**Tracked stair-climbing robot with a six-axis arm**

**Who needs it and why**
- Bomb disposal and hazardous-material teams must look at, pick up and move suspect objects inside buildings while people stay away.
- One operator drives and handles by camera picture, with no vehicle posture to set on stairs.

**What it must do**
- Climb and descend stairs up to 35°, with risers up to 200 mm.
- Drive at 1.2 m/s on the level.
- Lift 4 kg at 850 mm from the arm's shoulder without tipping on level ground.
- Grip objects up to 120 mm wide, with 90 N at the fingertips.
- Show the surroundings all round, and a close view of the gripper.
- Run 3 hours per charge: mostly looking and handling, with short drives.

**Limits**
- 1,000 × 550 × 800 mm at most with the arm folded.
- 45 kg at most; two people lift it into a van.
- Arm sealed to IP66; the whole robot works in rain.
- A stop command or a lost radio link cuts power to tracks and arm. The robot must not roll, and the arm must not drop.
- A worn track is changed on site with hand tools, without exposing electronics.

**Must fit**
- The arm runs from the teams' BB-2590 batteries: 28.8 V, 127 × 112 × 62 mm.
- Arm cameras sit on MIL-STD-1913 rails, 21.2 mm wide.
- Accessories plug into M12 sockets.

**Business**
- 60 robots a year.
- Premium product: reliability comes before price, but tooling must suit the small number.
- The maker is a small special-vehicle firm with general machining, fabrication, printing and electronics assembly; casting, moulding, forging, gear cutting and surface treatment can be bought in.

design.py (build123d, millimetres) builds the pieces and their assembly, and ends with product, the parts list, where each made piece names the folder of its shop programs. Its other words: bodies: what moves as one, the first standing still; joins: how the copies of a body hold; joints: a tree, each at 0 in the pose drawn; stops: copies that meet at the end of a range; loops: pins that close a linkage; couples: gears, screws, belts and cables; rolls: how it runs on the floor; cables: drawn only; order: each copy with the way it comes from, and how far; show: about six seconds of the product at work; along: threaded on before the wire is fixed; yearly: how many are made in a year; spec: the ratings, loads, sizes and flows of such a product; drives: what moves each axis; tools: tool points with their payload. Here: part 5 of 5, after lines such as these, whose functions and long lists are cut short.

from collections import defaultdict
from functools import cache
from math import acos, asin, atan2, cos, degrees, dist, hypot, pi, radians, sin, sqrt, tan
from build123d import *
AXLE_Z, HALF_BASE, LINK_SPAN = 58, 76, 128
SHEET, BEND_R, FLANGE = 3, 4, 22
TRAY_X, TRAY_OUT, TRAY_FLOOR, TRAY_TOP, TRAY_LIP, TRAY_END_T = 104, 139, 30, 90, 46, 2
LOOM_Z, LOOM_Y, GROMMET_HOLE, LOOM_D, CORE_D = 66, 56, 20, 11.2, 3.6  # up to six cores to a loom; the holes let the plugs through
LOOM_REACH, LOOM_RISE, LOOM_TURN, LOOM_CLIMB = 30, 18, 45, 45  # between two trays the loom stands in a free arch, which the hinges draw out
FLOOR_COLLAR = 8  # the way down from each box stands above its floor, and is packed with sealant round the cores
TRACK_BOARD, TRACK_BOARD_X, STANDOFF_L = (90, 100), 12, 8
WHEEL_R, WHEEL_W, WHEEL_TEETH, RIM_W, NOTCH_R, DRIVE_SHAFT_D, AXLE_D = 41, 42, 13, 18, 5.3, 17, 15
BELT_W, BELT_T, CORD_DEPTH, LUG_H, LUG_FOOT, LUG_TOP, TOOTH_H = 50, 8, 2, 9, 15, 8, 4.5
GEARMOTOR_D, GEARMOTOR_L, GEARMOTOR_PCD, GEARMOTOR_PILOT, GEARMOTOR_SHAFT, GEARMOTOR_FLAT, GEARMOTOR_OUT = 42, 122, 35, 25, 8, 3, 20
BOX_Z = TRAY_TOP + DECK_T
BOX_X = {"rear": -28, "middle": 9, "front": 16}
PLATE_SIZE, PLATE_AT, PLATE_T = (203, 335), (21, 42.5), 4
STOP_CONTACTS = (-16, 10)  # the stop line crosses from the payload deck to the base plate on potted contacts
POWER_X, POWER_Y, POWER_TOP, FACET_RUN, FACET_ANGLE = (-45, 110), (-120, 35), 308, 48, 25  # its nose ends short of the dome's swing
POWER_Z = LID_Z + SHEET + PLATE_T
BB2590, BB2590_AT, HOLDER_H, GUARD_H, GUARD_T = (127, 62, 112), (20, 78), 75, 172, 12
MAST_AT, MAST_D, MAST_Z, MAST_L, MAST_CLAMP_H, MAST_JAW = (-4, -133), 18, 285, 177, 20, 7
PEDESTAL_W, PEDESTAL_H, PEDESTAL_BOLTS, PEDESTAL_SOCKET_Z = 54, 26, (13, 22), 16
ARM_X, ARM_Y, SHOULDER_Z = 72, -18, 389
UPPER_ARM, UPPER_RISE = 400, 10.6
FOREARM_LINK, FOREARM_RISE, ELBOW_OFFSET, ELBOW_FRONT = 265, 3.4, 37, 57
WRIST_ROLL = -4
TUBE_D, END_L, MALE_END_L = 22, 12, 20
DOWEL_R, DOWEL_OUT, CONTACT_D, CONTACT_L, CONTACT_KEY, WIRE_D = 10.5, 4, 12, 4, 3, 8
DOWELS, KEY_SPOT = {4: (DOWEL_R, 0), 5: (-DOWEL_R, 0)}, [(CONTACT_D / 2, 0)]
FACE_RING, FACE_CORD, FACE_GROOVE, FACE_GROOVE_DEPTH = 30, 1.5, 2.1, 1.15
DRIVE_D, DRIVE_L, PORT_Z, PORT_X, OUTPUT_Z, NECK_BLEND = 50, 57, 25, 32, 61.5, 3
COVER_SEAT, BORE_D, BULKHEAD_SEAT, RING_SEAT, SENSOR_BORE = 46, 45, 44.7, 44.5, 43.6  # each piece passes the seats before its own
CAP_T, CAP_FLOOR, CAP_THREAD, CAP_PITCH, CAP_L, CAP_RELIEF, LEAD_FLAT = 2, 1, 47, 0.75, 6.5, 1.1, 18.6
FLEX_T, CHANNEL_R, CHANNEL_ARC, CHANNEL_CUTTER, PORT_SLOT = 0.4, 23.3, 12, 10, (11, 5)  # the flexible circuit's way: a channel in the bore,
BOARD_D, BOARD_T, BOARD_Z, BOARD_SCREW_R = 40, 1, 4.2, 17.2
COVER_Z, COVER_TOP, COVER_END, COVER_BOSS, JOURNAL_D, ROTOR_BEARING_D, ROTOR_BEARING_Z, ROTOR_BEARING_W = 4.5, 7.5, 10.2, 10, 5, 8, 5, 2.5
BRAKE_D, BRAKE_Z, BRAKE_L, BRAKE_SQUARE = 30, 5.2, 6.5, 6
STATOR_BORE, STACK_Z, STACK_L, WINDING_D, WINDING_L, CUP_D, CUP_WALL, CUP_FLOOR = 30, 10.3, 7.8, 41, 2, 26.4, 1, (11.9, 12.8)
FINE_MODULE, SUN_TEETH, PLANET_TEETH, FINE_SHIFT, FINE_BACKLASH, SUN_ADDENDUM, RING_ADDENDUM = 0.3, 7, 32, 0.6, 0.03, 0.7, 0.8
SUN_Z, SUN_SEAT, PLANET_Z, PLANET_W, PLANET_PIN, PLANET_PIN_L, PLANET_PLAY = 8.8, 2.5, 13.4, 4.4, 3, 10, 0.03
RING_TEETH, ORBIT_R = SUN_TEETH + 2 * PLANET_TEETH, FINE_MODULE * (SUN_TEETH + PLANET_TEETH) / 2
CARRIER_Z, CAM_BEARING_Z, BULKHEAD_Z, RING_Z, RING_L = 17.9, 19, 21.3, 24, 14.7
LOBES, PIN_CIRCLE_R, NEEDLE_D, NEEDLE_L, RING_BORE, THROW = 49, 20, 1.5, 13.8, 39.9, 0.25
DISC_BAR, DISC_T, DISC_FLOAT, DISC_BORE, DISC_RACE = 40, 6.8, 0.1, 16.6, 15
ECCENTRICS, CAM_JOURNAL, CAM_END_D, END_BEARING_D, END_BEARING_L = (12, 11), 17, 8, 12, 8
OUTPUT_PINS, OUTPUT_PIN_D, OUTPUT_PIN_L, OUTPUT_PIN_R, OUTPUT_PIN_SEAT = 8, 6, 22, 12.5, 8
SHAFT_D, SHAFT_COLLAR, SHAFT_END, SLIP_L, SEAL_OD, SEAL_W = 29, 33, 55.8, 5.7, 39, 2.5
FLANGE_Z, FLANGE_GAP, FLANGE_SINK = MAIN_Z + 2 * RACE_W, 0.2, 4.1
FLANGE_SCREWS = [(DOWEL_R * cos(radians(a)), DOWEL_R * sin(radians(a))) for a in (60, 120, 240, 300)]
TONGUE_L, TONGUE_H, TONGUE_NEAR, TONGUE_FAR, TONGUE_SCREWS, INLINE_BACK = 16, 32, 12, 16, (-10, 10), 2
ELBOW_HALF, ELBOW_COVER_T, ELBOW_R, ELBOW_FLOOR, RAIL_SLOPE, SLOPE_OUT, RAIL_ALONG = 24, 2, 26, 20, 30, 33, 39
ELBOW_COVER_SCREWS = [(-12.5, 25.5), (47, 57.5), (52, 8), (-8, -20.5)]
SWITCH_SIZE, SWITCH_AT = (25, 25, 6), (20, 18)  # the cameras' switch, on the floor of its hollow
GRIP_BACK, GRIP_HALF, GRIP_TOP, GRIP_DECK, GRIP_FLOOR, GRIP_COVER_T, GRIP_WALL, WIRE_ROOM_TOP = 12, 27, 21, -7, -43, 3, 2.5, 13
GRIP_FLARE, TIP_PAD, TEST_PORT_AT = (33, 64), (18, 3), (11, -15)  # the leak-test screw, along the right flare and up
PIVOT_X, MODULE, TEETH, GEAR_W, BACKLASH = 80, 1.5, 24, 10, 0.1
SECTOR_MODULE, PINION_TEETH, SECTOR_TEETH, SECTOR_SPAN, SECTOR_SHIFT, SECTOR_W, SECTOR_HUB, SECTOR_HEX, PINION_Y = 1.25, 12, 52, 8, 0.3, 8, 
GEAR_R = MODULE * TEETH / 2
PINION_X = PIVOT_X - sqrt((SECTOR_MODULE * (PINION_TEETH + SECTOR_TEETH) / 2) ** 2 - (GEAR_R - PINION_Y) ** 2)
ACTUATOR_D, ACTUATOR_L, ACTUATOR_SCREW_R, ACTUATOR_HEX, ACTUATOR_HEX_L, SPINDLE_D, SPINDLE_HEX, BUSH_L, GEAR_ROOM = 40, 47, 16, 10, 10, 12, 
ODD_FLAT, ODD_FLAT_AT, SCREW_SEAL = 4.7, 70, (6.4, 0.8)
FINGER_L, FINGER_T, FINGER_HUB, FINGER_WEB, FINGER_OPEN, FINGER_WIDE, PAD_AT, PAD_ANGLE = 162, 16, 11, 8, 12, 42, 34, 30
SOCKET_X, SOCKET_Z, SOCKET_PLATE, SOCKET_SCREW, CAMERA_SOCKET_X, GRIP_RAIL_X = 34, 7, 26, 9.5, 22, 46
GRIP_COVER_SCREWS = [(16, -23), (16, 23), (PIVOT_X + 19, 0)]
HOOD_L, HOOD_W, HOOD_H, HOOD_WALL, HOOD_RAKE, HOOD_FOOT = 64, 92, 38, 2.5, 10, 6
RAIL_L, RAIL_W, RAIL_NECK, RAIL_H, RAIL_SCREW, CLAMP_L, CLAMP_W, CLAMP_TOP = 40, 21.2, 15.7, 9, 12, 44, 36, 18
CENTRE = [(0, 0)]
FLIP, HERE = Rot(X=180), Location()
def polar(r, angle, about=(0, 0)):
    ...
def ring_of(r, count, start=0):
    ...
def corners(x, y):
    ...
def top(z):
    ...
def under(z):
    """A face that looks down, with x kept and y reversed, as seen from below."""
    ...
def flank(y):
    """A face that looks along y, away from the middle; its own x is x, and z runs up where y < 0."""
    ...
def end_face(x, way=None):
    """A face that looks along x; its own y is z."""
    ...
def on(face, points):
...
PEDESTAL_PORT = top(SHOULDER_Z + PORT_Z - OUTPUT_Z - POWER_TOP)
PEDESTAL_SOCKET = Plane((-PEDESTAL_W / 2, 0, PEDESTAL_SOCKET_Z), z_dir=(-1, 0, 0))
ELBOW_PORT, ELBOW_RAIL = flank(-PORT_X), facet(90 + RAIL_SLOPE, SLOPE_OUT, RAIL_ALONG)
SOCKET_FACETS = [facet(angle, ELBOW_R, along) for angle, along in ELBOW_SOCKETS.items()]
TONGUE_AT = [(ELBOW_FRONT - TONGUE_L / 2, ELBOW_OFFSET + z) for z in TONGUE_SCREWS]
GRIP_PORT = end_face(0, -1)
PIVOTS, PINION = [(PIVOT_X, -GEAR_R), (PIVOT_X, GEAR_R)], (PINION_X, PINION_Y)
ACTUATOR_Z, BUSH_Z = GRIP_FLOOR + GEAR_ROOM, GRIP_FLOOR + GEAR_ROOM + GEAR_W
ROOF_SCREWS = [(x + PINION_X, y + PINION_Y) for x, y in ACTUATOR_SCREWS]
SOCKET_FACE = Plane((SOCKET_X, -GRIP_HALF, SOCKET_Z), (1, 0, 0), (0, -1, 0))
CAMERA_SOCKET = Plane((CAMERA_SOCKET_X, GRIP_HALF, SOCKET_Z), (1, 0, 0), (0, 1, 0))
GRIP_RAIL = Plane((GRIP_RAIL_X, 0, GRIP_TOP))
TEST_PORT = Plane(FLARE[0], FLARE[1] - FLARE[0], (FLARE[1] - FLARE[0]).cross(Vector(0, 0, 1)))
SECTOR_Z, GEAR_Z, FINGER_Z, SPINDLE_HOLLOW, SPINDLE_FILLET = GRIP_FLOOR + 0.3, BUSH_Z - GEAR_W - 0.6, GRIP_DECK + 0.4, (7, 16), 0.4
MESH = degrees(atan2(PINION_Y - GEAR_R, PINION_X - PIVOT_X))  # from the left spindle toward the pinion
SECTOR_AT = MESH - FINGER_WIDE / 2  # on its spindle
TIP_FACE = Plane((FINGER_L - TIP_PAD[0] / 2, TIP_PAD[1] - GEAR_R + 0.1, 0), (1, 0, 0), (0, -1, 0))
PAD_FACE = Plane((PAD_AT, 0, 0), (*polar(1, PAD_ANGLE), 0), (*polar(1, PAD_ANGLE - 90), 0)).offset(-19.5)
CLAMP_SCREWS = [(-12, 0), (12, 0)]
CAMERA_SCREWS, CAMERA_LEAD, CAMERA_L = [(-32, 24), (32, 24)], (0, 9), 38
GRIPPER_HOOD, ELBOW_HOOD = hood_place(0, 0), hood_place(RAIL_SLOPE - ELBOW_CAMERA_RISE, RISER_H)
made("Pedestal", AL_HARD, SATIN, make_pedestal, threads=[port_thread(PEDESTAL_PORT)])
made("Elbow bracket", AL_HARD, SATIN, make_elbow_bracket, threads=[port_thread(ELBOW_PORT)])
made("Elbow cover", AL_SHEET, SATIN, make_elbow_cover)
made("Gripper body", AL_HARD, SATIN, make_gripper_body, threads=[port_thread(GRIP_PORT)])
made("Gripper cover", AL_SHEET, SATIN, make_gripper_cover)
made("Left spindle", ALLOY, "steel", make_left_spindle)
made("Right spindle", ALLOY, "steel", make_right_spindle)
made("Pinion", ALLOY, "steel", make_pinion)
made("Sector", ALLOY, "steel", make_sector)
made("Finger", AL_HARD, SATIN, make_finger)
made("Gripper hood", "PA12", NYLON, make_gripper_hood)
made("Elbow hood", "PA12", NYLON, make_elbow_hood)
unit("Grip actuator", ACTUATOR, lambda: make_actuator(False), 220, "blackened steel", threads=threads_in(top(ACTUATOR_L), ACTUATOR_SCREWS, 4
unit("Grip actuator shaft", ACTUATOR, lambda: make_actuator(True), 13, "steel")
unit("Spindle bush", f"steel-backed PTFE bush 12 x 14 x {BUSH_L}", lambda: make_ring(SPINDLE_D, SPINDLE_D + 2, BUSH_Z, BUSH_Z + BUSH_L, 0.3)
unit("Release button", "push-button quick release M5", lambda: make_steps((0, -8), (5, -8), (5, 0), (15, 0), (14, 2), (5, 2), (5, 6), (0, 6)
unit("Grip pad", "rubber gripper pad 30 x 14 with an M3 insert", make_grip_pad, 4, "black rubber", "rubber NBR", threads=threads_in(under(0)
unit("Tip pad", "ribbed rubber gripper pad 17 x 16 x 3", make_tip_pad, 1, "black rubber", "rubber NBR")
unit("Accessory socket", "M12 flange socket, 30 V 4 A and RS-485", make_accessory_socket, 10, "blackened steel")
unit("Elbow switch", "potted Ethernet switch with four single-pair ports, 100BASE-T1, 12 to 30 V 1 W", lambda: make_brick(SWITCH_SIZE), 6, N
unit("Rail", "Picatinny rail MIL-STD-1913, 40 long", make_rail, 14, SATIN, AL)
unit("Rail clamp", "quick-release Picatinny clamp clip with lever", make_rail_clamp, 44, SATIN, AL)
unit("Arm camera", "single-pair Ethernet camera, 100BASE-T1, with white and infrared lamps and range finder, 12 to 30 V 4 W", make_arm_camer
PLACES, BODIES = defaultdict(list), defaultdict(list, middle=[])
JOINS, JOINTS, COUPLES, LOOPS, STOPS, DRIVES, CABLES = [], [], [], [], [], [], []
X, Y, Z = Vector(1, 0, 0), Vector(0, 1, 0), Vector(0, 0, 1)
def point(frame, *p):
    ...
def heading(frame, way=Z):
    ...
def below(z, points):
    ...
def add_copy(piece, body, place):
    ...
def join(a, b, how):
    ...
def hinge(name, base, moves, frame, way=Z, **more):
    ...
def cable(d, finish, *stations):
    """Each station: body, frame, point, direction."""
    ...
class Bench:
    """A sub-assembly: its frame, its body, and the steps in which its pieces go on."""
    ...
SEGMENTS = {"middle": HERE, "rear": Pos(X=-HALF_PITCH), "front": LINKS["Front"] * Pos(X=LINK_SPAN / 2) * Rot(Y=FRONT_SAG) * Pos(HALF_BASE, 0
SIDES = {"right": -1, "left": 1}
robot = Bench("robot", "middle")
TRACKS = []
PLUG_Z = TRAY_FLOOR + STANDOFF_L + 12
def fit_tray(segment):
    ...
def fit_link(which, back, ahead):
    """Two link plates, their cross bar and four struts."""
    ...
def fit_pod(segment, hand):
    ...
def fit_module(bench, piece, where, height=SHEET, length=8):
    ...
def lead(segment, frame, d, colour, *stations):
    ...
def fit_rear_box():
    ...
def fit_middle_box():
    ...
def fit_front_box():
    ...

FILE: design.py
def fit_power_box():
    """The arm's supply, computer, radio and battery on their plate, with the pedestal and the antennas."""
    pack = robot.aside("power box")
    plate = pack.put("Base plate", Pos(Z=POWER_Z - PLATE_T))
    join(pack.put("Pin block", below(POWER_Z - PLATE_T, [STOP_CONTACTS])[0]), plate, "glue")
    for piece, where in (("Arm supply", SUPPLY), ("Arm computer", COMPUTER), ("Arm radio", ARM_RADIO)):
        fit_module(pack, piece, where, POWER_Z, EAR_T + PLATE_T)
    case = pack.aside("case")
    welded = case.aside("weldment")
    box = welded.put("Power box")
    frame, wall, roof = welded.put("Floor frame", Pos(Z=POWER_FOOT), -Z), welded.put("Power panel", way=-X), welded.put("Power roof", Pos(Z=POWER_EAVE))
    for a, b in ((frame, box), (wall, box), (wall, frame), (roof, box), (roof, wall)):
        join(a, b, "weld")
    case.mount(welded)
    case.nuts(box, [p * FLIP for p in on(flank(POWER_Y[0] + SHEET), MAST_SCREWS)], path=[Y * 25, X * 15, -Z * 120])
    for piece, spots in (("Socket", ARM_SOCKETS + CAPPED_SOCKETS), ("Socket cap", CAPPED_SOCKETS), ("Tether socket", [TETHER_AT]), ("Rotary switch", [MAIN_SWITCH]), ("Antenna socket", SMA_SOCKETS),
                         ("Red lamp", POWER_LAMPS[:1]), ("Yellow lamp", POWER_LAMPS[1:]), ("Rear camera", [REAR_CAMERA_AT])):
        case.put(piece, on(POWER_REAR, on_end(-1, spots)))
    case.put("SMA nut", [p * FLIP for p in on(POWER_REAR.offset(-SHEET), on_end(-1, SMA_SOCKETS))], path=[X * 25, -Z * 40])
    gland = on(end_face(POWER_X[1]), [BATTERY_LEAD])[0]
    case.put("Cable gland", gland)
    case.put("Gland nut", gland * Pos(Z=-SHEET) * FLIP, path=[-X * 25, -Z * 50])
    join(case.put("Doubler", Pos(ARM_X, ARM_Y, POWER_EAVE - 8), path=[-Z * 10, Vector(-30, -20, 0), -Z * 110]), roof, "glue")
    stand = case.aside("pedestal", place=Pos(ARM_X, ARM_Y, POWER_TOP))
    fit_port(stand, stand.put("Pedestal"), PEDESTAL_PORT)
    stand.put("Socket", PEDESTAL_SOCKET.location)
    stand.put(o_ring(FACE_RING, FACE_CORD), under(FACE_GROOVE_DEPTH - FACE_CORD / 2).location)
    case.mount(stand)
    case.screws("ISO4762", 5, 35, [Pos(ARM_X + x, ARM_Y + y, POWER_TOP + PEDESTAL_H) for x, y in PEDESTAL_SCREWS])
    pack.put("Box gasket", Pos(Z=POWER_Z), travel=70)
    pack.mount(case, Z, 70)
    pack.screws("ISO7380", 4, 10, below(POWER_Z - PLATE_T, FRAME_SCREWS))
    bay = pack.aside("battery bay", place=Pos(*BB2590_AT, POWER_Z))
    holder = bay.put("Battery holder")
    battery = bay.put("Arm battery", Pos(Z=3), None, None, path=[Z * 8, X * 140])
    back = end_face(-BB2590[0] / 2 - 0.4 - LATCH_PAD).location * Pos(0, LATCH_Z)
    bay.put("Battery latch", back)
    bay.screws("TAPPING", 2.9, 9.5, [back * Pos(*p, 3.2) for p in LATCH_SCREWS])
    bar = Plane((-54, GUARD_Y - 8, BAR_ANTENNA_Z), z_dir=(1, 0, 0)).location
    join(bay.put("Bar antenna", bar, X, 120), holder, "glue")
    pack.mount(bay)
    pack.screws("ISO7380", 4, 8, [Pos(x + BB2590_AT[0], y + BB2590_AT[1], POWER_Z + HOLDER_FOOT) for x, y in HOLDER_SCREWS])
    battery_plug = bay.frame * Pos(Z=3) * BATTERY_SOCKET.location
    join(pack.put("Battery plug", battery_plug), battery, "press")
    robot.mount(pack, Z, 40)
    robot.put("Wing knob", on(top(POWER_Z), KNOBS), travel=12)
    robot.screws("ISO7380", 5, 10, on(top(POWER_Z), [PLATE_SCREW]))
    mast = robot.aside("mast", place=Pos(*MAST_AT, MAST_Z))
    join(mast.put("Mast clamp"), mast.put("Mast antenna", travel=90), "clamp")
    mast.put("Angle plug", Pos(Z=-59), -Z)
    robot.mount(mast, -Y)
    robot.screws("ISO7380", 4, 25, on(flank(MAST_AT[1] - MAST_JAW), MAST_SCREWS))
    plugs = [on(POWER_REAR, on_end(-1, ARM_SOCKETS))[0], Pos(ARM_X, ARM_Y, POWER_TOP) * PEDESTAL_SOCKET.location]
    robot.put("Plug", plugs)
    ends = [tuple((p * Pos(Z=PLUG_L)).position) for p in plugs]
    x = POWER_X[0]
    tie = Pos(-112, -26, 343)  # a cable tie binds the antenna's lead on top of the arm's
    lead("middle", HERE, 6, "black", (ends[0], -X), ((-155, -52, 312), (0, 0.3, 1)), (tuple(tie.position), X), (ends[1], X))
    lead("middle", tie, 1.5, "light grey", ((-1, -4, 2), Z), ((-0.5, 0, 7.4), Y), ((0, 4, 2), -Z), ((0.5, 0, -3.9), -Y), ((1, -4.2, 2), Z), ((1, -7, 8), (0, -1, 1)))
    lead("middle", HERE, 5, "black", ((x - 20, *SMA_SOCKETS[0]), -X), ((x - 38, -70, 210), -Y), ((x - 30, -118, 207), (0.6, -1, 0)), ((MAST_AT[0] - 22, MAST_AT[1], MAST_Z - 71), (1, 0, 0.1)))
    lead("middle", HERE, 3.5, "black", (tuple((Pos(*BB2590_AT, POWER_Z) * bar).position), -X), ((-98, 88, 328), (-1, -0.7, 0.2)), ((-130, -2, 346), -Y),
         (point(tie, 0, 0, 4.8), X), ((-80, -14, 364), (1, 0.3, 0)), ((x - 22, -6, 320), (0, -0.1, -1)),
         ((x - 36, 2, 236), -Z), ((x - 20, *SMA_SOCKETS[1]), X))
    front, (y, z), supply, computer = POWER_X[1], BATTERY_LEAD, SUPPLY[0][0], COMPUTER[0][0]
    lead("middle", HERE, 7, "black", (tuple((battery_plug * Pos(Z=14)).position), X), ((front + GLAND_AXIS, y + GLAND_L + 26, z + 10), (0, -1, -0.6)), ((front + GLAND_AXIS, y + GLAND_L, z), -Y))
    lead("middle", HERE, 7, "black", ((front - 9, y, z), -X), ((supply + 20, y - 9, z), (-1, -0.7, 0)))
    for spot, depth, d, end in ((ARM_SOCKETS[0], 5, 4, (supply - 10, -70)), (MAIN_SWITCH, 12, 3, (supply - 10, -85)), (TETHER_AT, 10, 3, (supply - 10, -22))):
        lead("middle", HERE, d, "red", ((x + depth, *spot), X), ((-4, (spot[0] + end[1]) / 2, POWER_Z + 70), (1, 0, 0.2)), ((36, end[1], POWER_Z + 70), (1, 0, -0.3)), ((*end, POWER_Z + 40), (0.3, 0, -1)))
    # The supply feeds the computer, whose stop line comes back in the same lead, and the radio. Ethernet runs from the radio to the computer; one pair of it and the RS-485 pair go on to the arm's socket.
    lead("middle", HERE, 3, "red", ((supply, -42, POWER_Z + 40), Z), ((supply - 16, -42, POWER_Z + 62), -X), ((computer + 8, -42, POWER_Z + 56), (-1, 0, -1)))
    lead("middle", HERE, 2.5, "red", ((*STOP_CONTACTS, POWER_Z), Z), ((0, 15, POWER_Z + 11), X), ((computer + 14, 15, POWER_Z + 11), X), ((supply - 14, 6.5, POWER_Z + 11), (0.5, -1, 0)))  # to the coil of the supply's stop relay
    lead("middle", HERE, 2.5, "red", ((supply - 12, 6.5, POWER_Z + 20), Y), ((computer, 16, POWER_Z + 18), -X), ((ARM_RADIO[0][0] + 6, -16, POWER_Z + 12), (0, -1, -1)))
    lead("middle", HERE, 3, "blue", ((ARM_RADIO[0][0], -62, POWER_Z + 12), Z), ((computer - 20, -62, POWER_Z + 32), X))
    lead("middle", HERE, 3, "blue", ((x + 5, ARM_SOCKETS[0][0] + 3, ARM_SOCKETS[0][1]), X), ((computer - 12, -60, POWER_Z + 56), (0.6, 0, -1)))
    for spot in SMA_SOCKETS:
        lead("middle", HERE, 2, "grey", ((x + 8, *spot), X), ((ARM_RADIO[0][0], spot[0] * 0.8 - 12, POWER_Z + 12), (1, 0, -1)))
    lead("middle", HERE, 2, "grey", ((x + 14, *REAR_CAMERA_AT), X), ((COMPUTER[0][0] - 20, 0, REAR_CAMERA_AT[1] - 10), X))
    for spot in CAPPED_SOCKETS[2:] + POWER_LAMPS:
        lead("middle", HERE, 2, "grey", ((x + (5 if spot in CAPPED_SOCKETS else 12), *spot), X), ((COMPUTER[0][0] - 20, max(spot[0], -84), spot[1]), X))
    for spot in CAPPED_SOCKETS[:2]:
        lead("middle", HERE, 2, "grey", ((x + 5, *spot), X), ((COMPUTER[0][0] - 8, min(spot[0], -4), POWER_Z + 56), (0.4, 0, -1)))
    stand = Pos(ARM_X, ARM_Y, POWER_TOP)
    lead("middle", stand, 3, "orange", ((5 - PEDESTAL_W / 2, 0, PEDESTAL_SOCKET_Z), X), ((0, 0, PEDESTAL_H + 4), Z), ((0, 0, PEDESTAL_PORT.origin.Z - CONTACT_L), Z))


def core(d, *legs):
    cable(d, "black rubber", *[station for leg in legs for station in leg])


def way_in(segment, *stations, place=HERE):
    return [(segment, SEGMENTS[segment] * place, p, way) for p, way in stations]


def through_floor(segment, k, way):
    """Through one of seven places in the grommet of a box's floor."""
    x, y = ring_of(4.5, 7)[k]
    return way_in(segment, *[((x, y, z), way) for z in (BOX_Z - 4, BOX_Z + SHEET + FLOOR_COLLAR)[::round(way.Z)]])


def across_hinge(back, ahead, k):
    """From one tray to the next in a slack arch over the cross bar, and on between its gearmotors, through one of six places in the loom grommets."""
    y, z = ring_of((LOOM_D - CORE_D) / 2 - 0.1, 6, 90)[k]
    up, down = (Pos(way * (TRAY_X + LOOM_REACH), side, LOOM_Z + LOOM_RISE) * Rot(Z=-LOOM_TURN) * Rot(Y=-way * LOOM_CLIMB) for way, side in ((1, LOOM_Y), (-1, 0)))
    return (way_in(back, *[((x, LOOM_Y + y, LOOM_Z + z), X) for x in (TRAY_X - 10, TRAY_X + 3)]) +
            way_in(back, ((0, y, z), X), place=up) + way_in(ahead, ((0, y, z), X), place=down) +
            way_in(ahead, *[((x, y, LOOM_Z + z), X) for x in (-TRAY_X - 3, GEARMOTOR_D / 2 - HALF_BASE)]))


def fit_loom():
    """Each track board has its own fused pair of 4 mm2 from the fuse block; the RS-485 lead runs from board to board."""
    for k in range(6):
        segment, side = ("middle", "front", "rear")[k // 2], 1 - 2 * (k % 2)
        legs = [way_in("rear", ((BOX_X["rear"] + FUSES[0][0] - 15, (4, 12, 20, -20, -12, -4)[k], BOX_Z + 28), -X)), through_floor("rear", k + (k > 1), -Z)]
        if segment != "rear":
            legs += [way_in("rear", ((40, 20 + 5 * k, LOOM_Z + 8), (1, 0.5, 0))), across_hinge("rear", "middle", k)]
        if segment == "front":
            legs += [way_in("middle", ((16, 22 + 5 * k, LOOM_Z), (1, 0.4, 0))), across_hinge("middle", "front", k)]
        core(CORE_D, *legs, way_in(segment, ((TRACK_BOARD_X - 36, 3.6 * side, PLUG_Z), (-0.6 if segment == "rear" else 0.6, 0, -1))))
    for back, ahead in (("rear", "middle"), ("middle", "front")):
        core(CORE_D, way_in(back, ((TRACK_BOARD_X + 37, 4.5, PLUG_Z), (0.6, 0.6, 1))), across_hinge(back, ahead, 4), way_in(ahead, ((TRACK_BOARD_X - 25, 0, PLUG_Z), (0.6, 0, -1))))


def fit_port(bench, owner, face):
    """The potted contact pads and the seal of a male coupling."""
    join(bench.put("Pad block", face.location), owner, "glue")
    bench.put(o_ring(FACE_RING, FACE_CORD), face.location * Pos(Z=FACE_CORD / 2 - FACE_GROOVE_DEPTH))

def build_drive(name, frame, base, moves, mate, rating, turned_housing=False, inline=False, nut="Captive nut"):
    """One arm drive between two links. Its output is clocked to the thin dowel's hole in the coupling face mate."""
    thin = heading(frame.inverse() * mate, X)
    clock = degrees(atan2(thin[1], thin[0]))
    case, out = (moves, base) if turned_housing else (base, moves)
    cam, rotor, cam_turn = f"{name} cam", f"{name} rotor", -LOBES * clock
    output_at, cam_at, rotor_at = Rot(Z=clock), Rot(Z=cam_turn), Rot(Z=180 + cam_turn * (1 + RING_TEETH / SUN_TEETH))
    drive = Bench(f"{name} drive", case, frame)
    housing = drive.put("Inline housing" if inline else "Drive housing")

    core = drive.aside("output", out, output_at)
    shaft = core.put("Output shaft")
    join(core.put("Needle bearing 8x12", Pos(Z=RING_Z + RING_L), -Z), shaft, "press")
    pins = core.put(hard_dowel(OUTPUT_PIN_D, OUTPUT_PIN_L), on(top(SLIP_Z + OUTPUT_PIN_SEAT - 0.1 - OUTPUT_PIN_L), PIN_SPOTS), -Z)
    for pin in pins:
        join(pin, shaft, "press")
    for half in (FLIP, HERE):  # the rollers are laid in the trough of the first two races
        join(core.put("Inner race", Pos(Z=ROLLER_Z) * half, Z), shaft, "press")
        join(core.put("Outer race", Pos(Z=ROLLER_Z) * half, Z, body=case), housing, "press")
        if half is FLIP:
            core.put("Crossed rollers")
    drive.mount(core, Z, 40)
    clamp = drive.put("Clamp ring")
    scale, head = drive.pair(("Encoder ring", "Encoder head"), (out, case), way=-Z, travel=50)
    join(scale, shaft, "glue")
    join(head, housing, "glue")
    tracks, brushes = drive.pair(("Slip ring rotor", "Slip ring stator"), (out, case), way=-Z, travel=50)
    join(tracks, shaft, "glue")
    join(brushes, housing, "glue")
    join(drive.put("Pin ring", way=-Z, travel=40), housing, "press")
    needles = drive.put("Ring needles", way=-Z, travel=40)

    hinge(name, base, moves, frame, -Z if turned_housing else Z)
    hinge(cam, case, cam, frame)
    stack, discs = drive.aside("cam", cam), []
    carrier = stack.put("Cam", cam_at)
    for pin in stack.put(hard_dowel(PLANET_PIN, PLANET_PIN_L), [cam_at * p for p in on(top(PLANET_Z), PLANET_SPOTS)], -Z):
        join(pin, carrier, "press")
    for k, (z, shim, seat) in enumerate(zip(ROWS_Z, ("Roller shim", "End shim"), (CAM_STEPS[1][1], CENTRE[0]))):
        body = f"{name} disc {k + 1}"
        place = Pos(*polar(THROW, 180 * k + cam_turn), z + DISC_FLOAT / 2) * Rot(Z=clock + 180 * k)
        lined = stack.aside(f"disc {k + 1}", body, place)
        discs.append(lined.put("Cycloid disc"))
        join(lined.put("Disc race"), discs[-1], "press")
        stack.mount(lined)
        stack.put(f"Cam rollers {ECCENTRICS[k]}", place, body=body)
        stack.put(shim, cam_at * Pos(*seat, z + ROW_L))
        hinge(body, cam, body, frame * place)
    drive.mount(stack, -Z, 50)

    stage = drive.aside("bulkhead")
    bulkhead = stage.put("Bulkhead")
    inner, outer = stage.bearing("6803", cam, case, Pos(Z=CAM_BEARING_Z))
    drive.mount(stage, -Z, 40)
    join(outer, bulkhead, "press")
    join(inner, carrier, "press")
    join(bulkhead, housing, "press")
    planets = []
    for k in range(3):
        body, turn = f"{name} planet {k + 1}", cam_turn + 120 * k
        place = Pos(*polar(ORBIT_R, turn), PLANET_Z) * Rot(Z=turn * (1 - RING_TEETH / PLANET_TEETH))
        planets.append(drive.put("Planet gear", place, -Z, body=body))
        hinge(body, cam, body, frame * place)
    join(drive.put("Planet shim", way=-Z), bulkhead, "glue")

    motor = STRONG_MOTOR if rating is LARGE else FAST_MOTOR
    stator = drive.put(motor[0], way=-Z)
    join(stator, housing, "glue")
    shield = drive.aside("motor cover")
    cover = shield.put("Motor cover")
    races = [shield.bearing("MR85", rotor, case, Pos(Z=ROTOR_BEARING_Z + k * ROTOR_BEARING_W)) for k in range(2)]
    brake = [add_copy("Brake", case, frame), add_copy("Brake disc", rotor, frame * rotor_at)]
    shield.step(brake, Z, 20)
    join(brake[0], cover, "glue")
    spinner = shield.aside("rotor", rotor, rotor_at)
    cup, sun, magnets = spinner.put("Rotor cup"), spinner.put("Sun shaft"), spinner.put(motor[1])
    join(sun, cup, "glue")
    join(magnets, cup, "glue")
    shield.mount(spinner, Z, 20)
    for inner, outer in races:
        join(inner, cup, "press")
        join(outer, cover, "press")
    drive.mount(shield, -Z, 30)
    join(cover, housing, "press")
    hinge(rotor, cam, rotor, frame)
    drive.put("Drive board", under(BOARD_Z).location)
    drive.screws("ISO4762", 2, 4, on(under(BOARD_Z - BOARD_T), BOARD_SCREWS))
    lid = drive.aside("cap")
    cap = lid.put("Inline cap" if inline else "Drive cap")
    lid.put(o_ring(CAP_THREAD - 1.6, 1), Pos(Z=(CAP_T + CAP_SEAL_Z) / 2))
    if inline:  # this cap carries the drive's torque: its thread is bonded
        join(lid.put("Wire seal", Pos(Z=TONGUE_END_Z), -Z), cap, "press")
        join(cap, housing, "glue")
    drive.mount(lid, -Z, 20)

    join(drive.put("Lip seal"), clamp, "press")
    drive.put(nut, output_at * Pos(Z=OUTPUT_Z), body=out)
    flange = drive.put("Output flange", output_at, body=out)
    drive.screws("ISO4762", 4, 8, [output_at * p for p in on(top(OUTPUT_Z - FLANGE_SINK), FLANGE_SCREWS)], out)
    for d, spot in DOWELS.items():
        join(drive.put(hard_dowel(d, 16), output_at * Pos(*spot, OUTPUT_Z + DOWEL_OUT - 16), body=out), shaft, "press")
    join(drive.put("Pin block", output_at * Pos(Z=OUTPUT_Z), body=out), flange, "glue")
    if not inline:
        fit_port(drive, housing, SIDE_PORT)

    # The cam turns 49 times against the output, and the rotor 11.14 times for each turn of the cam; planets and rotor are counted from the cam.
    mover = needles if turned_housing else pins[0]
    COUPLES.append({"follows": cam, "drive": name, "ratio": -LOBES, "between": [discs[0], mover]})
    for k, disc in enumerate(discs, 1):
        COUPLES.append({"follows": f"{name} disc {k}", "drive": name, "ratio": LOBES + 1, "between": [disc, mover]})
    for k, planet in enumerate(planets):
        COUPLES.append({"follows": f"{name} planet {k + 1}", "drive": cam, "ratio": -RING_TEETH / PLANET_TEETH, "between": [planet, bulkhead]})
    COUPLES.append({"follows": rotor, "drive": f"{name} planet 1", "ratio": -PLANET_TEETH / SUN_TEETH, "between": [sun, planets[0]]})
    DRIVES.append({"joint": name, "by": [stator, magnets], **rating, "brake": True})

    # One four-layer flexible circuit, 8 wide and 0.4 thick, is stuck into the housing's channel in a single ply before the rings go in.
    # Its three runs lie side by side, from the board's plug to the coupling, the slip ring and the encoder; each is drawn as a thin cable
    wall, edge, face = CHANNEL_R - FLEX_T / 2 - 0.1, BOARD_D / 2 + 0.4, BOARD_Z - BOARD_T - 1
    flex = lambda *stations: lead(case, frame, FLEX_T, "orange", *stations)
    in_channel = lambda y, z: ((sqrt(wall ** 2 - y ** 2), y, z), Z)
    from_board = lambda y, plug: [(plug, X), ((edge, y, BOARD_Z), Z), ((edge, y, COVER_TOP - 1.5), Z), in_channel(y, STACK_Z - 0.5)]
    if inline:  # the cores of the elbow's lead fan out under the cap
        lead(case, frame, 1.3, "orange", ((0, 0, -INLINE_BACK), Z), ((4, 0, CAP_FLOOR + 0.9), X), ((10, 0, CAP_FLOOR + 0.9), X), ((13, 0, face), (1, 0, 0.3)))
    else:
        flex(*from_board(0, (17.5, 0, face)), in_channel(0, PORT_Z - 1.5), ((wall + 1.5, 0, PORT_Z), X), ((PORT_X - CONTACT_L, 0, PORT_Z), X))
    for y, end in ((-2.5, SLIP_END - 2), (2.5, ENCODER_Z[0] + 0.5)):
        flex(*from_board(y, (17.5, y, face)), in_channel(y, end - 1.3), ((SENSOR_BORE / 2 - 0.2, y, end), -X))
    over_edge = lambda y: ((-LEAD_FLAT - 0.9, y, BOARD_Z), Z)
    for y, colour in ((-1.5, "red"), (0, "yellow"), (1.5, "blue")):  # the three leads of the winding
        lead(case, frame, 1.3, colour, ((0.6 - LEAD_FLAT, y, face), (-1, 0, 0.3)), over_edge(y), ((-LEAD_FLAT - 0.8, y, STACK_Z - WINDING_L - 0.5), Z))
    flex(((-13, 12, face), (-1, -1, 0)), over_edge(3.4), ((-LEAD_FLAT - 0.8, 3.4, STACK_Z - WINDING_L - 0.5), Z))  # to the Hall sensors
    for y, colour in ((-3, "red"), (-3.8, "black")):  # to the brake's coil
        lead(case, frame, 0.7, colour, ((-14, y - 7.5, face), (-1, 1, 0)), over_edge(y), ((0.4 - BRAKE_D / 2, y, BRAKE_Z + 1.2), X))
    for way, colour in zip(LEAD_WAYS, ("red", "black")):
        hole, y = frame * output_at * way.location, way.origin.Y / 12
        cable(2, f"{colour} plastic", (out, hole, (0, 0, -1), -Z), (out, hole, (0, 0, 2 - LEAD_L), -Z), (out, frame * output_at, (0, y, SHAFT_END), Z), (out, frame * output_at, (0, y, OUTPUT_Z - CONTACT_L), Z))
    return drive


# Motor torque x 546 x 0.72; the boards hold the large drives to 3.1 A and the small ones to 2.3 A. The shoulder needs 58 N m for 4 kg at 850.
# Each brake's 0.12 N m is 65 N m at the joint, and with the gears' friction about 105.
LARGE, SMALL = {"rated": 59, "peak": 78, "speed": 40}, {"rated": 23.5, "peak": 35, "speed": 65}
COUPLING, PORT = Pos(Z=OUTPUT_Z), SIDE_PORT.location


def drive_frame(face, port_way):
    """A drive whose output meets that coupling face, with its side port looking port_way."""
    return Plane(face.position, port_way, -Vector(heading(face))).location * COUPLING.inverse()


def hung_by_port(face, axis):
    """A drive whose side port meets that coupling face, with its output looking along axis."""
    return Plane(face.position, -Vector(heading(face)), axis).location * Pos(-PORT_X, 0, -PORT_Z)


def link_end(bench, tube, face):
    """The nut goes on the link end before that is bonded into the tube."""
    way = heading(face)
    group = bench.aside(f"end {len(PLACES['Link end']) + 1}", place=face)
    end = group.put("Link end")
    group.put("Captive nut", way=-Z, travel=45)
    for d, spot in DOWELS.items():
        join(group.put(hard_dowel(d, 10), Pos(*spot, DOWEL_OUT - 10)), end, "press")
    join(group.put("Pin block"), end, "glue")
    bench.mount(group, way, 30)
    join(end, tube, "glue")


def fit_camera(bench, body, rail, hood_piece, hood, lever):
    """Rail, clamp, hood and camera; returns the place where its lead leaves."""
    rail_copy = bench.put("Rail", rail)
    bench.screws("ISO4762", 4, 10, [rail * Pos(x, 0, RAIL_H - 4.2) for x in (-RAIL_SCREW, RAIL_SCREW)])
    head = bench.aside("camera", body, rail * Pos(Z=CLAMP_TOP))
    head.put(hood_piece)
    head.put("Arm camera", hood, heading(hood, X), 70)
    head.screws("ISO7380", 3, 8, [hood * p for p in on(BACK, CAMERA_SCREWS)])
    join(head.put("Rail clamp", Pos(Z=-CLAMP_TOP) * lever, -Z), rail_copy, "clamp")
    head.screws("TAPPING", 2.9, 13, [Pos(*p, RAIL_H + 3 - CLAMP_TOP) * FLIP for p in CLAMP_SCREWS])
    bench.mount(head, heading(rail, -X), 50)
    return head.frame * hood * BACK.location * Pos(*CAMERA_LEAD, 10 - HOOD_WALL)


def build_elbow(frame):
    bench = Bench("elbow bracket", "elbow", frame)
    bracket = bench.put("Elbow bracket")
    fit_port(bench, bracket, ELBOW_PORT)
    switch = Pos(SWITCH_AT[0], -ELBOW_FLOOR, SWITCH_AT[1]) * Rot(X=-90)
    join(bench.put("Elbow switch", switch, travel=50), bracket, "glue")
    sockets = [face.location for face in SOCKET_FACETS]
    tail = fit_camera(bench, "elbow", ELBOW_RAIL.location, "Elbow hood", ELBOW_HOOD, Rot(Z=180))
    for socket, mate in zip(sockets, ("Camera plug", "Socket cap")):
        bench.put("Socket", socket)
        bench.put(mate, socket)
    cable(3.5, "black rubber", ("elbow", tail, (0, 0, 0), (0, -0.8, 1)), ("elbow", frame * sockets[0], (8.5, 0, PLUG_L - 16), (-1, 0, 0.3)))
    cable(1.2, BRIGHT, ("elbow", frame * sockets[1], (0, 0, 15), (-1, 0, 0.8)), ("elbow", frame, (-32, 0, -48), X), ("elbow", frame * sockets[1], (-9, 0, 2), (1, 0, 0.2)))  # the cap's lanyard
    # Power and RS-485 run straight on to the forearm. The Ethernet pair ends at the switch, which has a port for each socket and one for the gripper's camera.
    inner = ("elbow", frame, (0, CONTACT_L - PORT_X, 0), Y), ("elbow", frame, (0, -ELBOW_FLOOR, 0), Y)
    onward = ("elbow", frame, (ELBOW_FRONT - TONGUE_L, 0, ELBOW_OFFSET), X), ("elbow", frame, (ELBOW_FRONT, 0, ELBOW_OFFSET), X)
    plug = lambda x, y, way: ("elbow", frame * switch, (x, y, SWITCH_SIZE[2]), Z * way)
    cable(3, "orange plastic", *inner, ("elbow", frame, (14, 4, 22), (0.6, 0, 1)), *onward)
    cable(1.5, "blue plastic", *inner, ("elbow", frame, (6, -7, 5), (1, 0, 0.8)), plug(-8, 8, -1))
    cable(1.2, "blue plastic", plug(6, -8, 1), *onward)
    for socket, y in zip(sockets, (-6, 2)):
        cable(2, "blue plastic", ("elbow", frame * socket, (0, 0, -5), -Z), ("elbow", frame * socket, (0, 0, -12), -Z), plug(-9, y, -1))
    return bench


def build_gripper(frame):
    bench = Bench("gripper", "gripper", frame)
    body = bench.put("Gripper body")
    join(bench.put("Wire bush", GRIP_PORT.offset(-CONTACT_L - 7).location), body, "press")
    fit_port(bench, body, GRIP_PORT)
    for bush in bench.put("Spindle bush", on(top(0), PIVOTS), travel=40):
        join(bush, body, "press")
    # A tooth of each wheel meets a gap of the next.
    ratio, sector_turn = SECTOR_TEETH / PINION_TEETH, SECTOR_AT + FINGER_OPEN
    pinion_at = Pos(*PINION) * Rot(Z=MESH + 180 + ratio * (MESH - sector_turn))
    motor = [add_copy("Grip actuator", "gripper", frame * Pos(*PINION, ACTUATOR_Z)), add_copy("Grip actuator shaft", "pinion", frame * pinion_at * Pos(Z=ACTUATOR_Z))]
    bench.step(motor, -Z, 70)
    bench.put(o_ring(4, 1), on(top(GRIP_TOP - SCREW_SEAL[1] / 2), ROOF_SCREWS), travel=10)
    bench.screws("ISO7380", 4, 14, on(top(GRIP_TOP), ROOF_SCREWS))
    pinion = bench.put("Pinion", pinion_at, -Z, body="pinion")
    hinge("pinion", "gripper", "pinion", frame * pinion_at)
    spindles = {}
    for hand, side in SIDES.items():
        spindles[hand] = bench.put(f"{hand.title()} spindle", Pos(PIVOT_X, side * GEAR_R) * Rot(Z=side * FINGER_OPEN), -Z, 70, f"{hand} finger")
    sector = bench.put("Sector", Pos(*PIVOTS[1], SECTOR_Z) * Rot(Z=sector_turn), -Z, body="left finger")
    bench.put(o_ring(SPINDLE_D, 1.2), on(top(GRIP_DECK - 1), PIVOTS), travel=20)
    bench.put("Gripper cover", Pos(Z=GRIP_FLOOR - GRIP_COVER_T), -Z)
    bench.screws("ISO7380", 3, 8, [Pos(*p, GRIP_FLOOR - GRIP_COVER_T) * FLIP for p in GRIP_COVER_SCREWS])
    bench.put("Accessory socket", SOCKET_FACE.location)
    bench.screws("ISO7380", 3, 8, on(SOCKET_FACE.offset(3), corners(SOCKET_SCREW, SOCKET_SCREW)))
    bench.screws("ISO7380", 3, 5, on(TEST_PORT, [TEST_PORT_AT]))  # set in thread sealant
    bench.put("Socket", CAMERA_SOCKET.location)
    bench.put("Camera plug", CAMERA_SOCKET.location)
    for hand, side in SIDES.items():
        pivot = Pos(PIVOT_X, side * GEAR_R, FINGER_Z + FINGER_T / 2) * Rot(Z=side * FINGER_OPEN)
        finger = bench.aside(f"{hand} finger", f"{hand} finger", pivot * (FLIP if side < 0 else HERE))
        blade = finger.put("Finger")
        join(finger.put("Tip pad", TIP_FACE.location), blade, "glue")
        finger.put("Grip pad", PAD_FACE.location)
        finger.screws("ISO7380", 3, 12, [PAD_FACE.location * Pos(Z=-FINGER_WEB) * FLIP])
        bench.mount(finger, Z, 18)
        bench.put("Release button", pivot * Pos(Z=FINGER_T / 2), travel=10, body=f"{hand} finger")
        hinge("grip" if side > 0 else "right finger", "gripper", f"{hand} finger", frame * pivot, Z * side, range=[-FINGER_OPEN, FINGER_WIDE - FINGER_OPEN])
    COUPLES.append({"follows": "right finger", "drive": "grip", "ratio": 1, "between": [spindles["right"], spindles["left"]]})
    COUPLES.append({"follows": "pinion", "drive": "grip", "ratio": -ratio, "between": [pinion, sector]})
    DRIVES.append({"joint": "grip", "by": motor, "rated": 33, "peak": 37, "speed": 45, "brake": True})  # 9 N m x 4.33 x 0.85 for both fingers together: 108 N at the tip pads
    tail = fit_camera(bench, "gripper", GRIP_RAIL.location, "Gripper hood", GRIPPER_HOOD, HERE)
    cable(3.5, "black rubber", ("gripper", tail, (0, 0, 0), Z), ("gripper", frame, (-6, 36, 40), (0, 1, -0.5)), ("gripper", frame * CAMERA_SOCKET.location, (-8.5, 0, PLUG_L - 12), (1, 0.5, 0)))
    start = ("gripper", frame, (CONTACT_L, 0, 0), X)
    cable(3, "orange plastic", start, ("gripper", frame, (PINION_X - ACTUATOR_D / 2 + 0.5, 0, 0), X))
    cable(1.5, "orange plastic", start, ("gripper", frame, (GRIP_BACK + 4, 1, 1), X), ("gripper", frame * CAMERA_SOCKET.location, (0, 0, -14), Z), ("gripper", frame * CAMERA_SOCKET.location, (0, 0, -5), Z))
    cable(1.5, "orange plastic", start, ("gripper", frame, (GRIP_BACK + 4, -1, 1), X), ("gripper", frame, (SOCKET_X - 5, -13, SOCKET_Z), (0.8, -1, 0)), ("gripper", frame * SOCKET_FACE.location, (0, 0, -4), Z))
    return bench


def fit_arm():
    """From the pedestal outward; returns the gripper's frame."""
    foot = Pos(ARM_X, ARM_Y, POWER_TOP) * PEDESTAL_PORT.location
    j1 = drive_frame(foot, -Y)
    back = Vector(-cos(radians(UPPER_RISE)), 0, sin(radians(UPPER_RISE)))
    j2 = drive_frame(j1 * PORT, back)
    j3 = j2 * Pos(X=UPPER_ARM) * Rot(Z=180)
    elbow = Pos((j3 * COUPLING).position + Y * PORT_X) * Rot(Y=-FOREARM_RISE)
    j4 = elbow * Plane((ELBOW_FRONT + INLINE_BACK, 0, ELBOW_OFFSET), (0, 0, 1), (1, 0, 0)).location
    forearm = j4 * COUPLING
    j5 = hung_by_port(forearm * Pos(Z=FOREARM_LINK), heading(elbow))
    j6 = hung_by_port(j5 * COUPLING, heading(elbow, X))
    hand = Plane((j6 * COUPLING).position, heading(elbow, X), heading(elbow)).location * Rot(X=WRIST_ROLL)

    robot.mount(build_drive("base", j1, "middle", "turret", foot, LARGE, turned_housing=True), Z, 20)
    robot.mount(build_drive("shoulder", j2, "turret", "upper arm", j1 * PORT, LARGE, turned_housing=True), -Y, 8)
    upper = Bench("upper link", "upper arm", j2 * PORT)
    span = UPPER_ARM - 2 * PORT_X
    tube = upper.put("Upper tube", Pos(Z=END_L))
    link_end(upper, tube, FLIP)
    link_end(upper, tube, Pos(Z=span))
    robot.mount(upper, back, 20)
    lead("upper arm", upper.frame, 4, "orange", ((0, 0, CONTACT_L), Z), ((0, 0, span - CONTACT_L), Z))
    robot.mount(build_drive("elbow", j3, "upper arm", "elbow", elbow * ELBOW_PORT.location, LARGE), back, 20)
    robot.mount(build_elbow(elbow), Y, 20)
    robot.mount(build_drive("forearm roll", j4, "elbow", "forearm", forearm * FLIP, SMALL, inline=True), heading(elbow, X), 30)
    side = Bench("elbow side", "elbow", elbow)
    side.steps = robot.steps
    side.screws("ISO4762", 5, 35, on(flank(TONGUE_FAR), on_flank(1, TONGUE_AT)))
    side.put("Elbow cover", Plane.XZ.offset(-ELBOW_HALF).location, Y)
    side.screws("ISO7380", 3, 8, on(flank(ELBOW_HALF), on_flank(1, ELBOW_COVER_SCREWS)))
    lower = Bench("forearm link", "forearm", forearm)
    tube = lower.put("Forearm tube", Pos(Z=MALE_END_L))
    root = lower.aside("root", place=FLIP)
    male = root.put("Male link end")
    fit_port(root, male, top(0))
    lower.mount(root, -Z, 30)
    join(male, tube, "glue")
    link_end(lower, tube, Pos(Z=FOREARM_LINK))
    robot.mount(lower, heading(elbow, X), 20)
    lead("forearm", forearm, 4, "orange", ((0, 0, CONTACT_L), Z), ((0, 0, FOREARM_LINK - CONTACT_L), Z))
    robot.mount(build_drive("wrist bend", j5, "forearm", "wrist", j6 * PORT, SMALL, nut="Wrist nut"), heading(elbow, X), 20)
    robot.mount(build_drive("wrist roll", j6, "wrist", "gripper", hand * GRIP_PORT.location, SMALL, nut="Wrist nut"), heading(elbow), 20)
    robot.mount(build_gripper(hand), heading(elbow, X), 20)
    return hand


for segment in SEGMENTS:
    fit_tray(segment)
fit_link("Rear", "rear", "middle")
fit_link("Front", "middle", "front")
for segment in SEGMENTS:
    for hand in SIDES:
        fit_pod(segment, hand)
fit_loom()
fit_rear_box()
fit_middle_box()
fit_front_box()
fit_power_box()
HAND = fit_arm()

def copies(piece):
    shape = MAKERS[piece]()
    return [place * shape for place in PLACES[piece]]


if __name__ == "__main__":
    assembly = Compound(children=[
        *copies("Lock nut M6"),  # Lock nut M6
        *copies("Bearing MR85 inner"),  # Bearing MR85 inner
        *copies("Bearing MR85 outer"),  # Bearing MR85 outer
        *copies("Bearing 688 inner"),  # Bearing 688 inner
        *copies("Bearing 688 outer"),  # Bearing 688 outer
        *copies("Bearing 6803 inner"),  # Bearing 6803 inner
        *copies("Bearing 6803 outer"),  # Bearing 6803 outer
        *copies("Bearing 6902 inner"),  # Bearing 6902 inner
        *copies("Bearing 6902 outer"),  # Bearing 6902 outer
        *copies("Tray"),  # Tray
        *copies("Rear tray"),  # Rear tray
        *copies("Front tray"),  # Front tray
        *copies("Tray back"),  # Tray back
        *copies("Tray front"),  # Tray front
        *copies("Deck"),  # Deck
        *copies("Rear shell"),  # Rear shell
        *copies("Middle shell"),  # Middle shell
        *copies("Front shell"),  # Front shell
        *copies("End panel"),  # End panel
        *copies("Tail panel"),  # Tail panel
        *copies("Bulkhead panel"),  # Bulkhead panel
        *copies("Nose panel"),  # Nose panel
        *copies("Antenna panel"),  # Antenna panel
        *copies("Slope panel"),  # Slope panel
        *copies("Door"),  # Door
        *copies("Switch panel"),  # Switch panel
        *copies("Door sill"),  # Door sill
        *copies("Payload deck"),  # Payload deck
        *copies("Nose lid"),  # Nose lid
        *copies("Door seal"),  # Door seal
        *copies("Track board"),  # Track board
        *copies("Outer plate"),  # Outer plate
        *copies("Front outer plate"),  # Front outer plate
        *copies("Inner plate"),  # Inner plate
        *copies("Tip arm"),  # Tip arm
        *copies("Rear link"),  # Rear link
        *copies("Front link"),  # Front link
        *copies("Slide"),  # Slide
        *copies("Tie block"),  # Tie block
        *copies("Drive trunnion"),  # Drive trunnion
        *copies("Idle trunnion"),  # Idle trunnion
        *copies("Idler axle"),  # Idler axle
        *copies("Tip axle"),  # Tip axle
        *copies("Stub"),  # Stub
        *copies("Pod post"),  # Pod post
        *copies("Tip post"),  # Tip post
        *copies("Cross bar"),  # Cross bar
        *copies("Brace"),  # Brace
        *copies("Drive shaft"),  # Drive shaft
        *copies("Axle spacer"),  # Axle spacer
        *copies("Axle shim"),  # Axle shim
        *copies("Lower sleeve"),  # Lower sleeve
        *copies("Upper sleeve"),  # Upper sleeve
        *copies("Wheel"),  # Wheel
        *copies("Jockey roller"),  # Jockey roller
        *copies("Skid"),  # Skid
        *copies("Link bush"),  # Link bush
        *copies("Strut pin"),  # Strut pin
        *copies("Track"),  # Track
        *copies("Front track"),  # Front track
        *copies("Gearmotor"),  # Gearmotor
        *copies("Gearmotor shaft"),  # Gearmotor shaft
        *copies("Key"),  # Key
        *copies("Lower rod end"),  # Lower rod end
        *copies("Upper rod end"),  # Upper rod end
        *copies("Rear inner strut barrel"),  # Rear inner strut barrel
        *copies("Rear inner strut rod"),  # Rear inner strut rod
        *copies("Rear outer strut barrel"),  # Rear outer strut barrel
        *copies("Rear outer strut rod"),  # Rear outer strut rod
        *copies("Front inner strut barrel"),  # Front inner strut barrel
        *copies("Front inner strut rod"),  # Front inner strut rod
        *copies("Front outer strut barrel"),  # Front outer strut barrel
        *copies("Front outer strut rod"),  # Front outer strut rod
        *copies("Grommet"),  # Grommet
        *copies("Floor grommet"),  # Floor grommet
        *copies("Loom grommet"),  # Loom grommet
        *copies("Blind grommet"),  # Blind grommet
        *copies("Standoff"),  # Standoff
        *copies("Battery cradle"),  # Battery cradle
        *copies("Drive battery"),  # Drive battery
        *copies("Foam pad"),  # Foam pad
        *copies("Battery strap"),  # Battery strap
        *copies("Breaker"),  # Breaker
        *copies("Contactor"),  # Contactor
        *copies("Fuse block"),  # Fuse block
        *copies("Controller"),  # Controller
        *copies("Video hub"),  # Video hub
        *copies("Video radio"),  # Video radio
        *copies("Hinge fixed leaf"),  # Hinge fixed leaf
        *copies("Hinge door leaf"),  # Hinge door leaf
        *copies("Lock body"),  # Lock body
        *copies("Lock core"),  # Lock core
        *copies("Lock cam"),  # Lock cam
        *copies("Handle"),  # Handle
        *copies("Handle bail"),  # Handle bail
        *copies("Key switch"),  # Key switch
        *copies("Rotary switch"),  # Rotary switch
        *copies("Push button"),  # Push button
        *copies("White lamp"),  # White lamp
        *copies("Green lamp"),  # Green lamp
        *copies("Red lamp"),  # Red lamp
        *copies("Yellow lamp"),  # Yellow lamp
        *copies("Drive camera"),  # Drive camera
        *copies("Thermal camera"),  # Thermal camera
        *copies("Whip antenna"),  # Whip antenna
        *copies("Wing knob"),  # Wing knob
        *copies("Base plate"),  # Base plate
        *copies("Power box"),  # Power box
        *copies("Power panel"),  # Power panel
        *copies("Power roof"),  # Power roof
        *copies("Floor frame"),  # Floor frame
        *copies("Box gasket"),  # Box gasket
        *copies("Doubler"),  # Doubler
        *copies("Battery holder"),  # Battery holder
        *copies("Mast clamp"),  # Mast clamp
        *copies("Arm supply"),  # Arm supply
        *copies("Arm computer"),  # Arm computer
        *copies("Arm radio"),  # Arm radio
        *copies("Arm battery"),  # Arm battery
        *copies("Battery plug"),  # Battery plug
        *copies("Battery latch"),  # Battery latch
        *copies("Socket"),  # Socket
        *copies("Plug"),  # Plug
        *copies("Camera plug"),  # Camera plug
        *copies("Socket cap"),  # Socket cap
        *copies("Rear camera"),  # Rear camera
        *copies("Tether socket"),  # Tether socket
        *copies("Antenna socket"),  # Antenna socket
        *copies("SMA nut"),  # SMA nut
        *copies("Cable gland"),  # Cable gland
        *copies("Gland nut"),  # Gland nut
        *copies("Mast antenna"),  # Mast antenna
        *copies("Angle plug"),  # Angle plug
        *copies("Bar antenna"),  # Bar antenna
        *copies("Dome foot"),  # Dome foot
        *copies("Dome base"),  # Dome base
        *copies("Dome yoke"),  # Dome yoke
        *copies("Yoke cover"),  # Yoke cover
        *copies("Ball front"),  # Ball front
        *copies("Ball back"),  # Ball back
        *copies("Gimbal case"),  # Gimbal case
        *copies("Gimbal rotor"),  # Gimbal rotor
        *copies("Zoom block"),  # Zoom block
        *copies("Dome window"),  # Dome window
        *copies("Captive nut"),  # Captive nut
        *copies("Wrist nut"),  # Wrist nut
        *copies("Link end"),  # Link end
        *copies("Male link end"),  # Male link end
        *copies("Upper tube"),  # Upper tube
        *copies("Forearm tube"),  # Forearm tube
        *copies("Pin block"),  # Pin block
        *copies("Pad block"),  # Pad block
        *copies("Drive housing"),  # Drive housing
        *copies("Inline housing"),  # Inline housing
        *copies("Drive cap"),  # Drive cap
        *copies("Inline cap"),  # Inline cap
        *copies("Motor cover"),  # Motor cover
        *copies("Drive board"),  # Drive board
        *copies("Rotor cup"),  # Rotor cup
        *copies("Sun shaft"),  # Sun shaft
        *copies("Planet gear"),  # Planet gear
        *copies("Bulkhead"),  # Bulkhead
        *copies("Cam"),  # Cam
        *copies("Cycloid disc"),  # Cycloid disc
        *copies("Disc race"),  # Disc race
        *copies("Pin ring"),  # Pin ring
        *copies("Output shaft"),  # Output shaft
        *copies("Inner race"),  # Inner race
        *copies("Outer race"),  # Outer race
        *copies("Clamp ring"),  # Clamp ring
        *copies("Output flange"),  # Output flange
        *copies("Stator"),  # Stator
        *copies("Magnet ring"),  # Magnet ring
        *copies("Fast stator"),  # Fast stator
        *copies("Fast magnet ring"),  # Fast magnet ring
        *copies("Brake"),  # Brake
        *copies("Brake disc"),  # Brake disc
        *copies("Planet shim"),  # Planet shim
        *copies("Wire seal"),  # Wire seal
        *copies("Wire bush"),  # Wire bush
        *copies("Slip ring rotor"),  # Slip ring rotor
        *copies("Slip ring stator"),  # Slip ring stator
        *copies("Encoder ring"),  # Encoder ring
        *copies("Encoder head"),  # Encoder head
        *copies("Lip seal"),  # Lip seal
        *copies("Needle bearing 8x12"),  # Needle bearing 8x12
        *copies("Ring needles"),  # Ring needles
        *copies("Crossed rollers"),  # Crossed rollers
        *copies("Roller shim"),  # Roller shim
        *copies("End shim"),  # End shim
        *copies("Cam rollers 12"),  # Cam rollers 12
        *copies("Cam rollers 11"),  # Cam rollers 11
        *copies("Pedestal"),  # Pedestal
        *copies("Elbow bracket"),  # Elbow bracket
        *copies("Elbow cover"),  # Elbow cover
        *copies("Gripper body"),  # Gripper body
        *copies("Gripper cover"),  # Gripper cover
        *copies("Left spindle"),  # Left spindle
        *copies("Right spindle"),  # Right spindle
        *copies("Pinion"),  # Pinion
        *copies("Sector"),  # Sector
        *copies("Finger"),  # Finger
        *copies("Gripper hood"),  # Gripper hood
        *copies("Elbow hood"),  # Elbow hood
        *copies("Grip actuator"),  # Grip actuator
        *copies("Grip actuator shaft"),  # Grip actuator shaft
        *copies("Spindle bush"),  # Spindle bush
        *copies("Release button"),  # Release button
        *copies("Grip pad"),  # Grip pad
        *copies("Tip pad"),  # Tip pad
        *copies("Accessory socket"),  # Accessory socket
        *copies("Elbow switch"),  # Elbow switch
        *copies("Rail"),  # Rail
        *copies("Rail clamp"),  # Rail clamp
        *copies("Arm camera"),  # Arm camera
        *copies("Clinch nut M4"),  # Clinch nut M4
        *copies("Button screw M4x10"),  # Button screw M4x10
        *copies("Washer M8"),  # Washer M8
        *copies("Cap screw M8x16"),  # Cap screw M8x16
        *copies("Cap screw M4x35"),  # Cap screw M4x35
        *copies("Hexagon bolt M6x16"),  # Hexagon bolt M6x16
        *copies("Washer M4"),  # Washer M4
        *copies("Button screw M4x14"),  # Button screw M4x14
        *copies("Button screw M4x12"),  # Button screw M4x12
        *copies("Tapping screw 2.9x13"),  # Tapping screw 2.9x13
        *copies("Cap screw M4x40"),  # Cap screw M4x40
        *copies("Dowel 6x50"),  # Dowel 6x50
        *copies("Hexagon bolt M8x16"),  # Hexagon bolt M8x16
        *copies("Hexagon bolt M8x75"),  # Hexagon bolt M8x75
        *copies("Washer M6"),  # Washer M6
        *copies("Hexagon bolt M6x70"),  # Hexagon bolt M6x70
        *copies("Hexagon bolt M6x12"),  # Hexagon bolt M6x12
        *copies("Button screw M4x8"),  # Button screw M4x8
        *copies("Clinch nut M5"),  # Clinch nut M5
        *copies("Button screw M5x8"),  # Button screw M5x8
        *copies("Cap screw M4x10"),  # Cap screw M4x10
        *copies("Button screw M3x5"),  # Button screw M3x5
        *copies("Countersunk screw M4x10"),  # Countersunk screw M4x10
        *copies("Button screw M3x8"),  # Button screw M3x8
        *copies("Tapping screw 2.9x9.5"),  # Tapping screw 2.9x9.5
        *copies("Cap screw M3x8"),  # Cap screw M3x8
        *copies("Countersunk screw M3x8"),  # Countersunk screw M3x8
        *copies("Dowel 8x12"),  # Dowel 8x12
        *copies("Button screw M4x6"),  # Button screw M4x6
        *copies("O-ring 30x1.5"),  # O-ring 30x1.5
        *copies("Cap screw M5x35"),  # Cap screw M5x35
        *copies("Button screw M5x10"),  # Button screw M5x10
        *copies("Button screw M4x25"),  # Button screw M4x25
        *copies("Hardened dowel 6x22"),  # Hardened dowel 6x22
        *copies("Hardened dowel 3x10"),  # Hardened dowel 3x10
        *copies("Cap screw M2x4"),  # Cap screw M2x4
        *copies("O-ring 45.4x1"),  # O-ring 45.4x1
        *copies("Cap screw M4x8"),  # Cap screw M4x8
        *copies("Hardened dowel 4x16"),  # Hardened dowel 4x16
        *copies("Hardened dowel 5x16"),  # Hardened dowel 5x16
        *copies("Hardened dowel 4x10"),  # Hardened dowel 4x10
        *copies("Hardened dowel 5x10"),  # Hardened dowel 5x10
        *copies("O-ring 4x1"),  # O-ring 4x1
        *copies("O-ring 12x1.2"),  # O-ring 12x1.2
        *copies("Button screw M3x12"),  # Button screw M3x12
    ])

product = {
    "name": "Tracked stair-climbing robot with a six-axis manipulator arm",
    "yearly": 60,
    "pieces": {name: piece for name, piece in PIECES.items() if PLACES[name]},
    "bodies": dict(BODIES),
    "joins": JOINS,
    "joints": JOINTS,
    "couples": COUPLES,
    "loops": LOOPS,
    "stops": STOPS,
    "drives": DRIVES,
    # The arm turns without stops; the arm's computer keeps its links clear of each other and of the chassis, and a gripped object within 850 of the shoulder.
    "tools": [{"on": "Gripper body-1", "at": point(HAND, PIVOT_X + 70, 0, 0), "payload_kg": 4}],  # rated at a reach of 850
    # Chassis rail: the 11.1 V 12 Ah pack, 120 A breaker, contactor and fuse block, on 10 mm2; 54 A on a stair, 90 A peak.
    #   From there each track board has its own 30 A fuse and pair of 4 mm2 (21 A on a stair). It limits each gearmotor to 15 A by its shunts, and feeds their brakes only while it drives.
    #   Its 5 A fuse feeds the box above it: a lamp at the rear, the controller in the middle, video hub, nose cameras and dome in front. RS-485 carries the commands, and a coaxial lead the video.
    # Stop circuit: the contactor's 3 A control fuse and the key feed the radio, ahead of the contactor, through the four-core control lead. The radio's relay is held in only while the link is up and the stop is released.
    #   One of its contacts lies in series with the contactor's coil, the other with the coil of the arm supply's stop relay, across the contact blocks under the base plate.
    #   So the stop button on the game pad, a lost link and the key each take the power off the tracks and the arm, without a drive's or the controller's help.
    # Arm rail: the BB-2590 at 28.8 V or the tether, main switch, power module with fuse and stop relay (28 V, 6 A), the M12 lead to the pedestal.
    #   From there it runs through the contact blocks, each drive board (motor, brake, Hall sensors and encoder) and its slip ring to the gripper actuator.
    #   The four signal ways of each lead, block and slip ring are two pairs. One is the RS-485 bus from the arm's computer to the six drives, the gripper actuator and the accessory socket.
    #   The other is 100BASE-T1 Ethernet, point to point: from the computer to the switch in the elbow, and from there to the gripper's camera. The switch has a port for each of the elbow's sockets too.
    #   The computer's second 100BASE-T1 port and its 28 V outlet serve the camera on the back of the power box.
    #   All brakes are spring-applied: without power the arm, the grip and the tracks stand.
    "cables": CABLES,
    "order": robot.steps,
    "rolls": {"along": [1, 0, 0], "wheels": []},
    "show": [
        {"move": {"roll": 300, **{track: round(degrees(300 / (WHEEL_R + CORD_DEPTH))) for track in TRACKS}, "camera pan": 60, "camera tilt": 25}, "seconds": 1.2},
        {"move": {"shoulder": -95, "elbow": -75, "forearm roll": 90, "grip": 30, "camera pan": 0}, "seconds": 1.5},
        {"move": {"shoulder": -130, "elbow": -85, "wrist bend": 35, "wrist roll": -90, "camera tilt": -20}, "seconds": 1.1},
        {"move": {"grip": -10}, "seconds": 0.6},
        {"move": {"shoulder": -90, "elbow": -90, "base": 70, "wrist bend": 0, "wrist roll": -90, "camera pan": -70, "camera tilt": 40}, "seconds": 1.6}],
    # Grams are the aim; the pieces come to about 38000. Volts and IP are the arm's; the chassis runs on 11.1 V; its trays are tight, but the boxes on them only shed rain, by sealed lids, a gasketed door and lapped ends
    "spec": {"grams": 33000, "volts": 28.8, "ip": 66, "run_hours": 3},
}
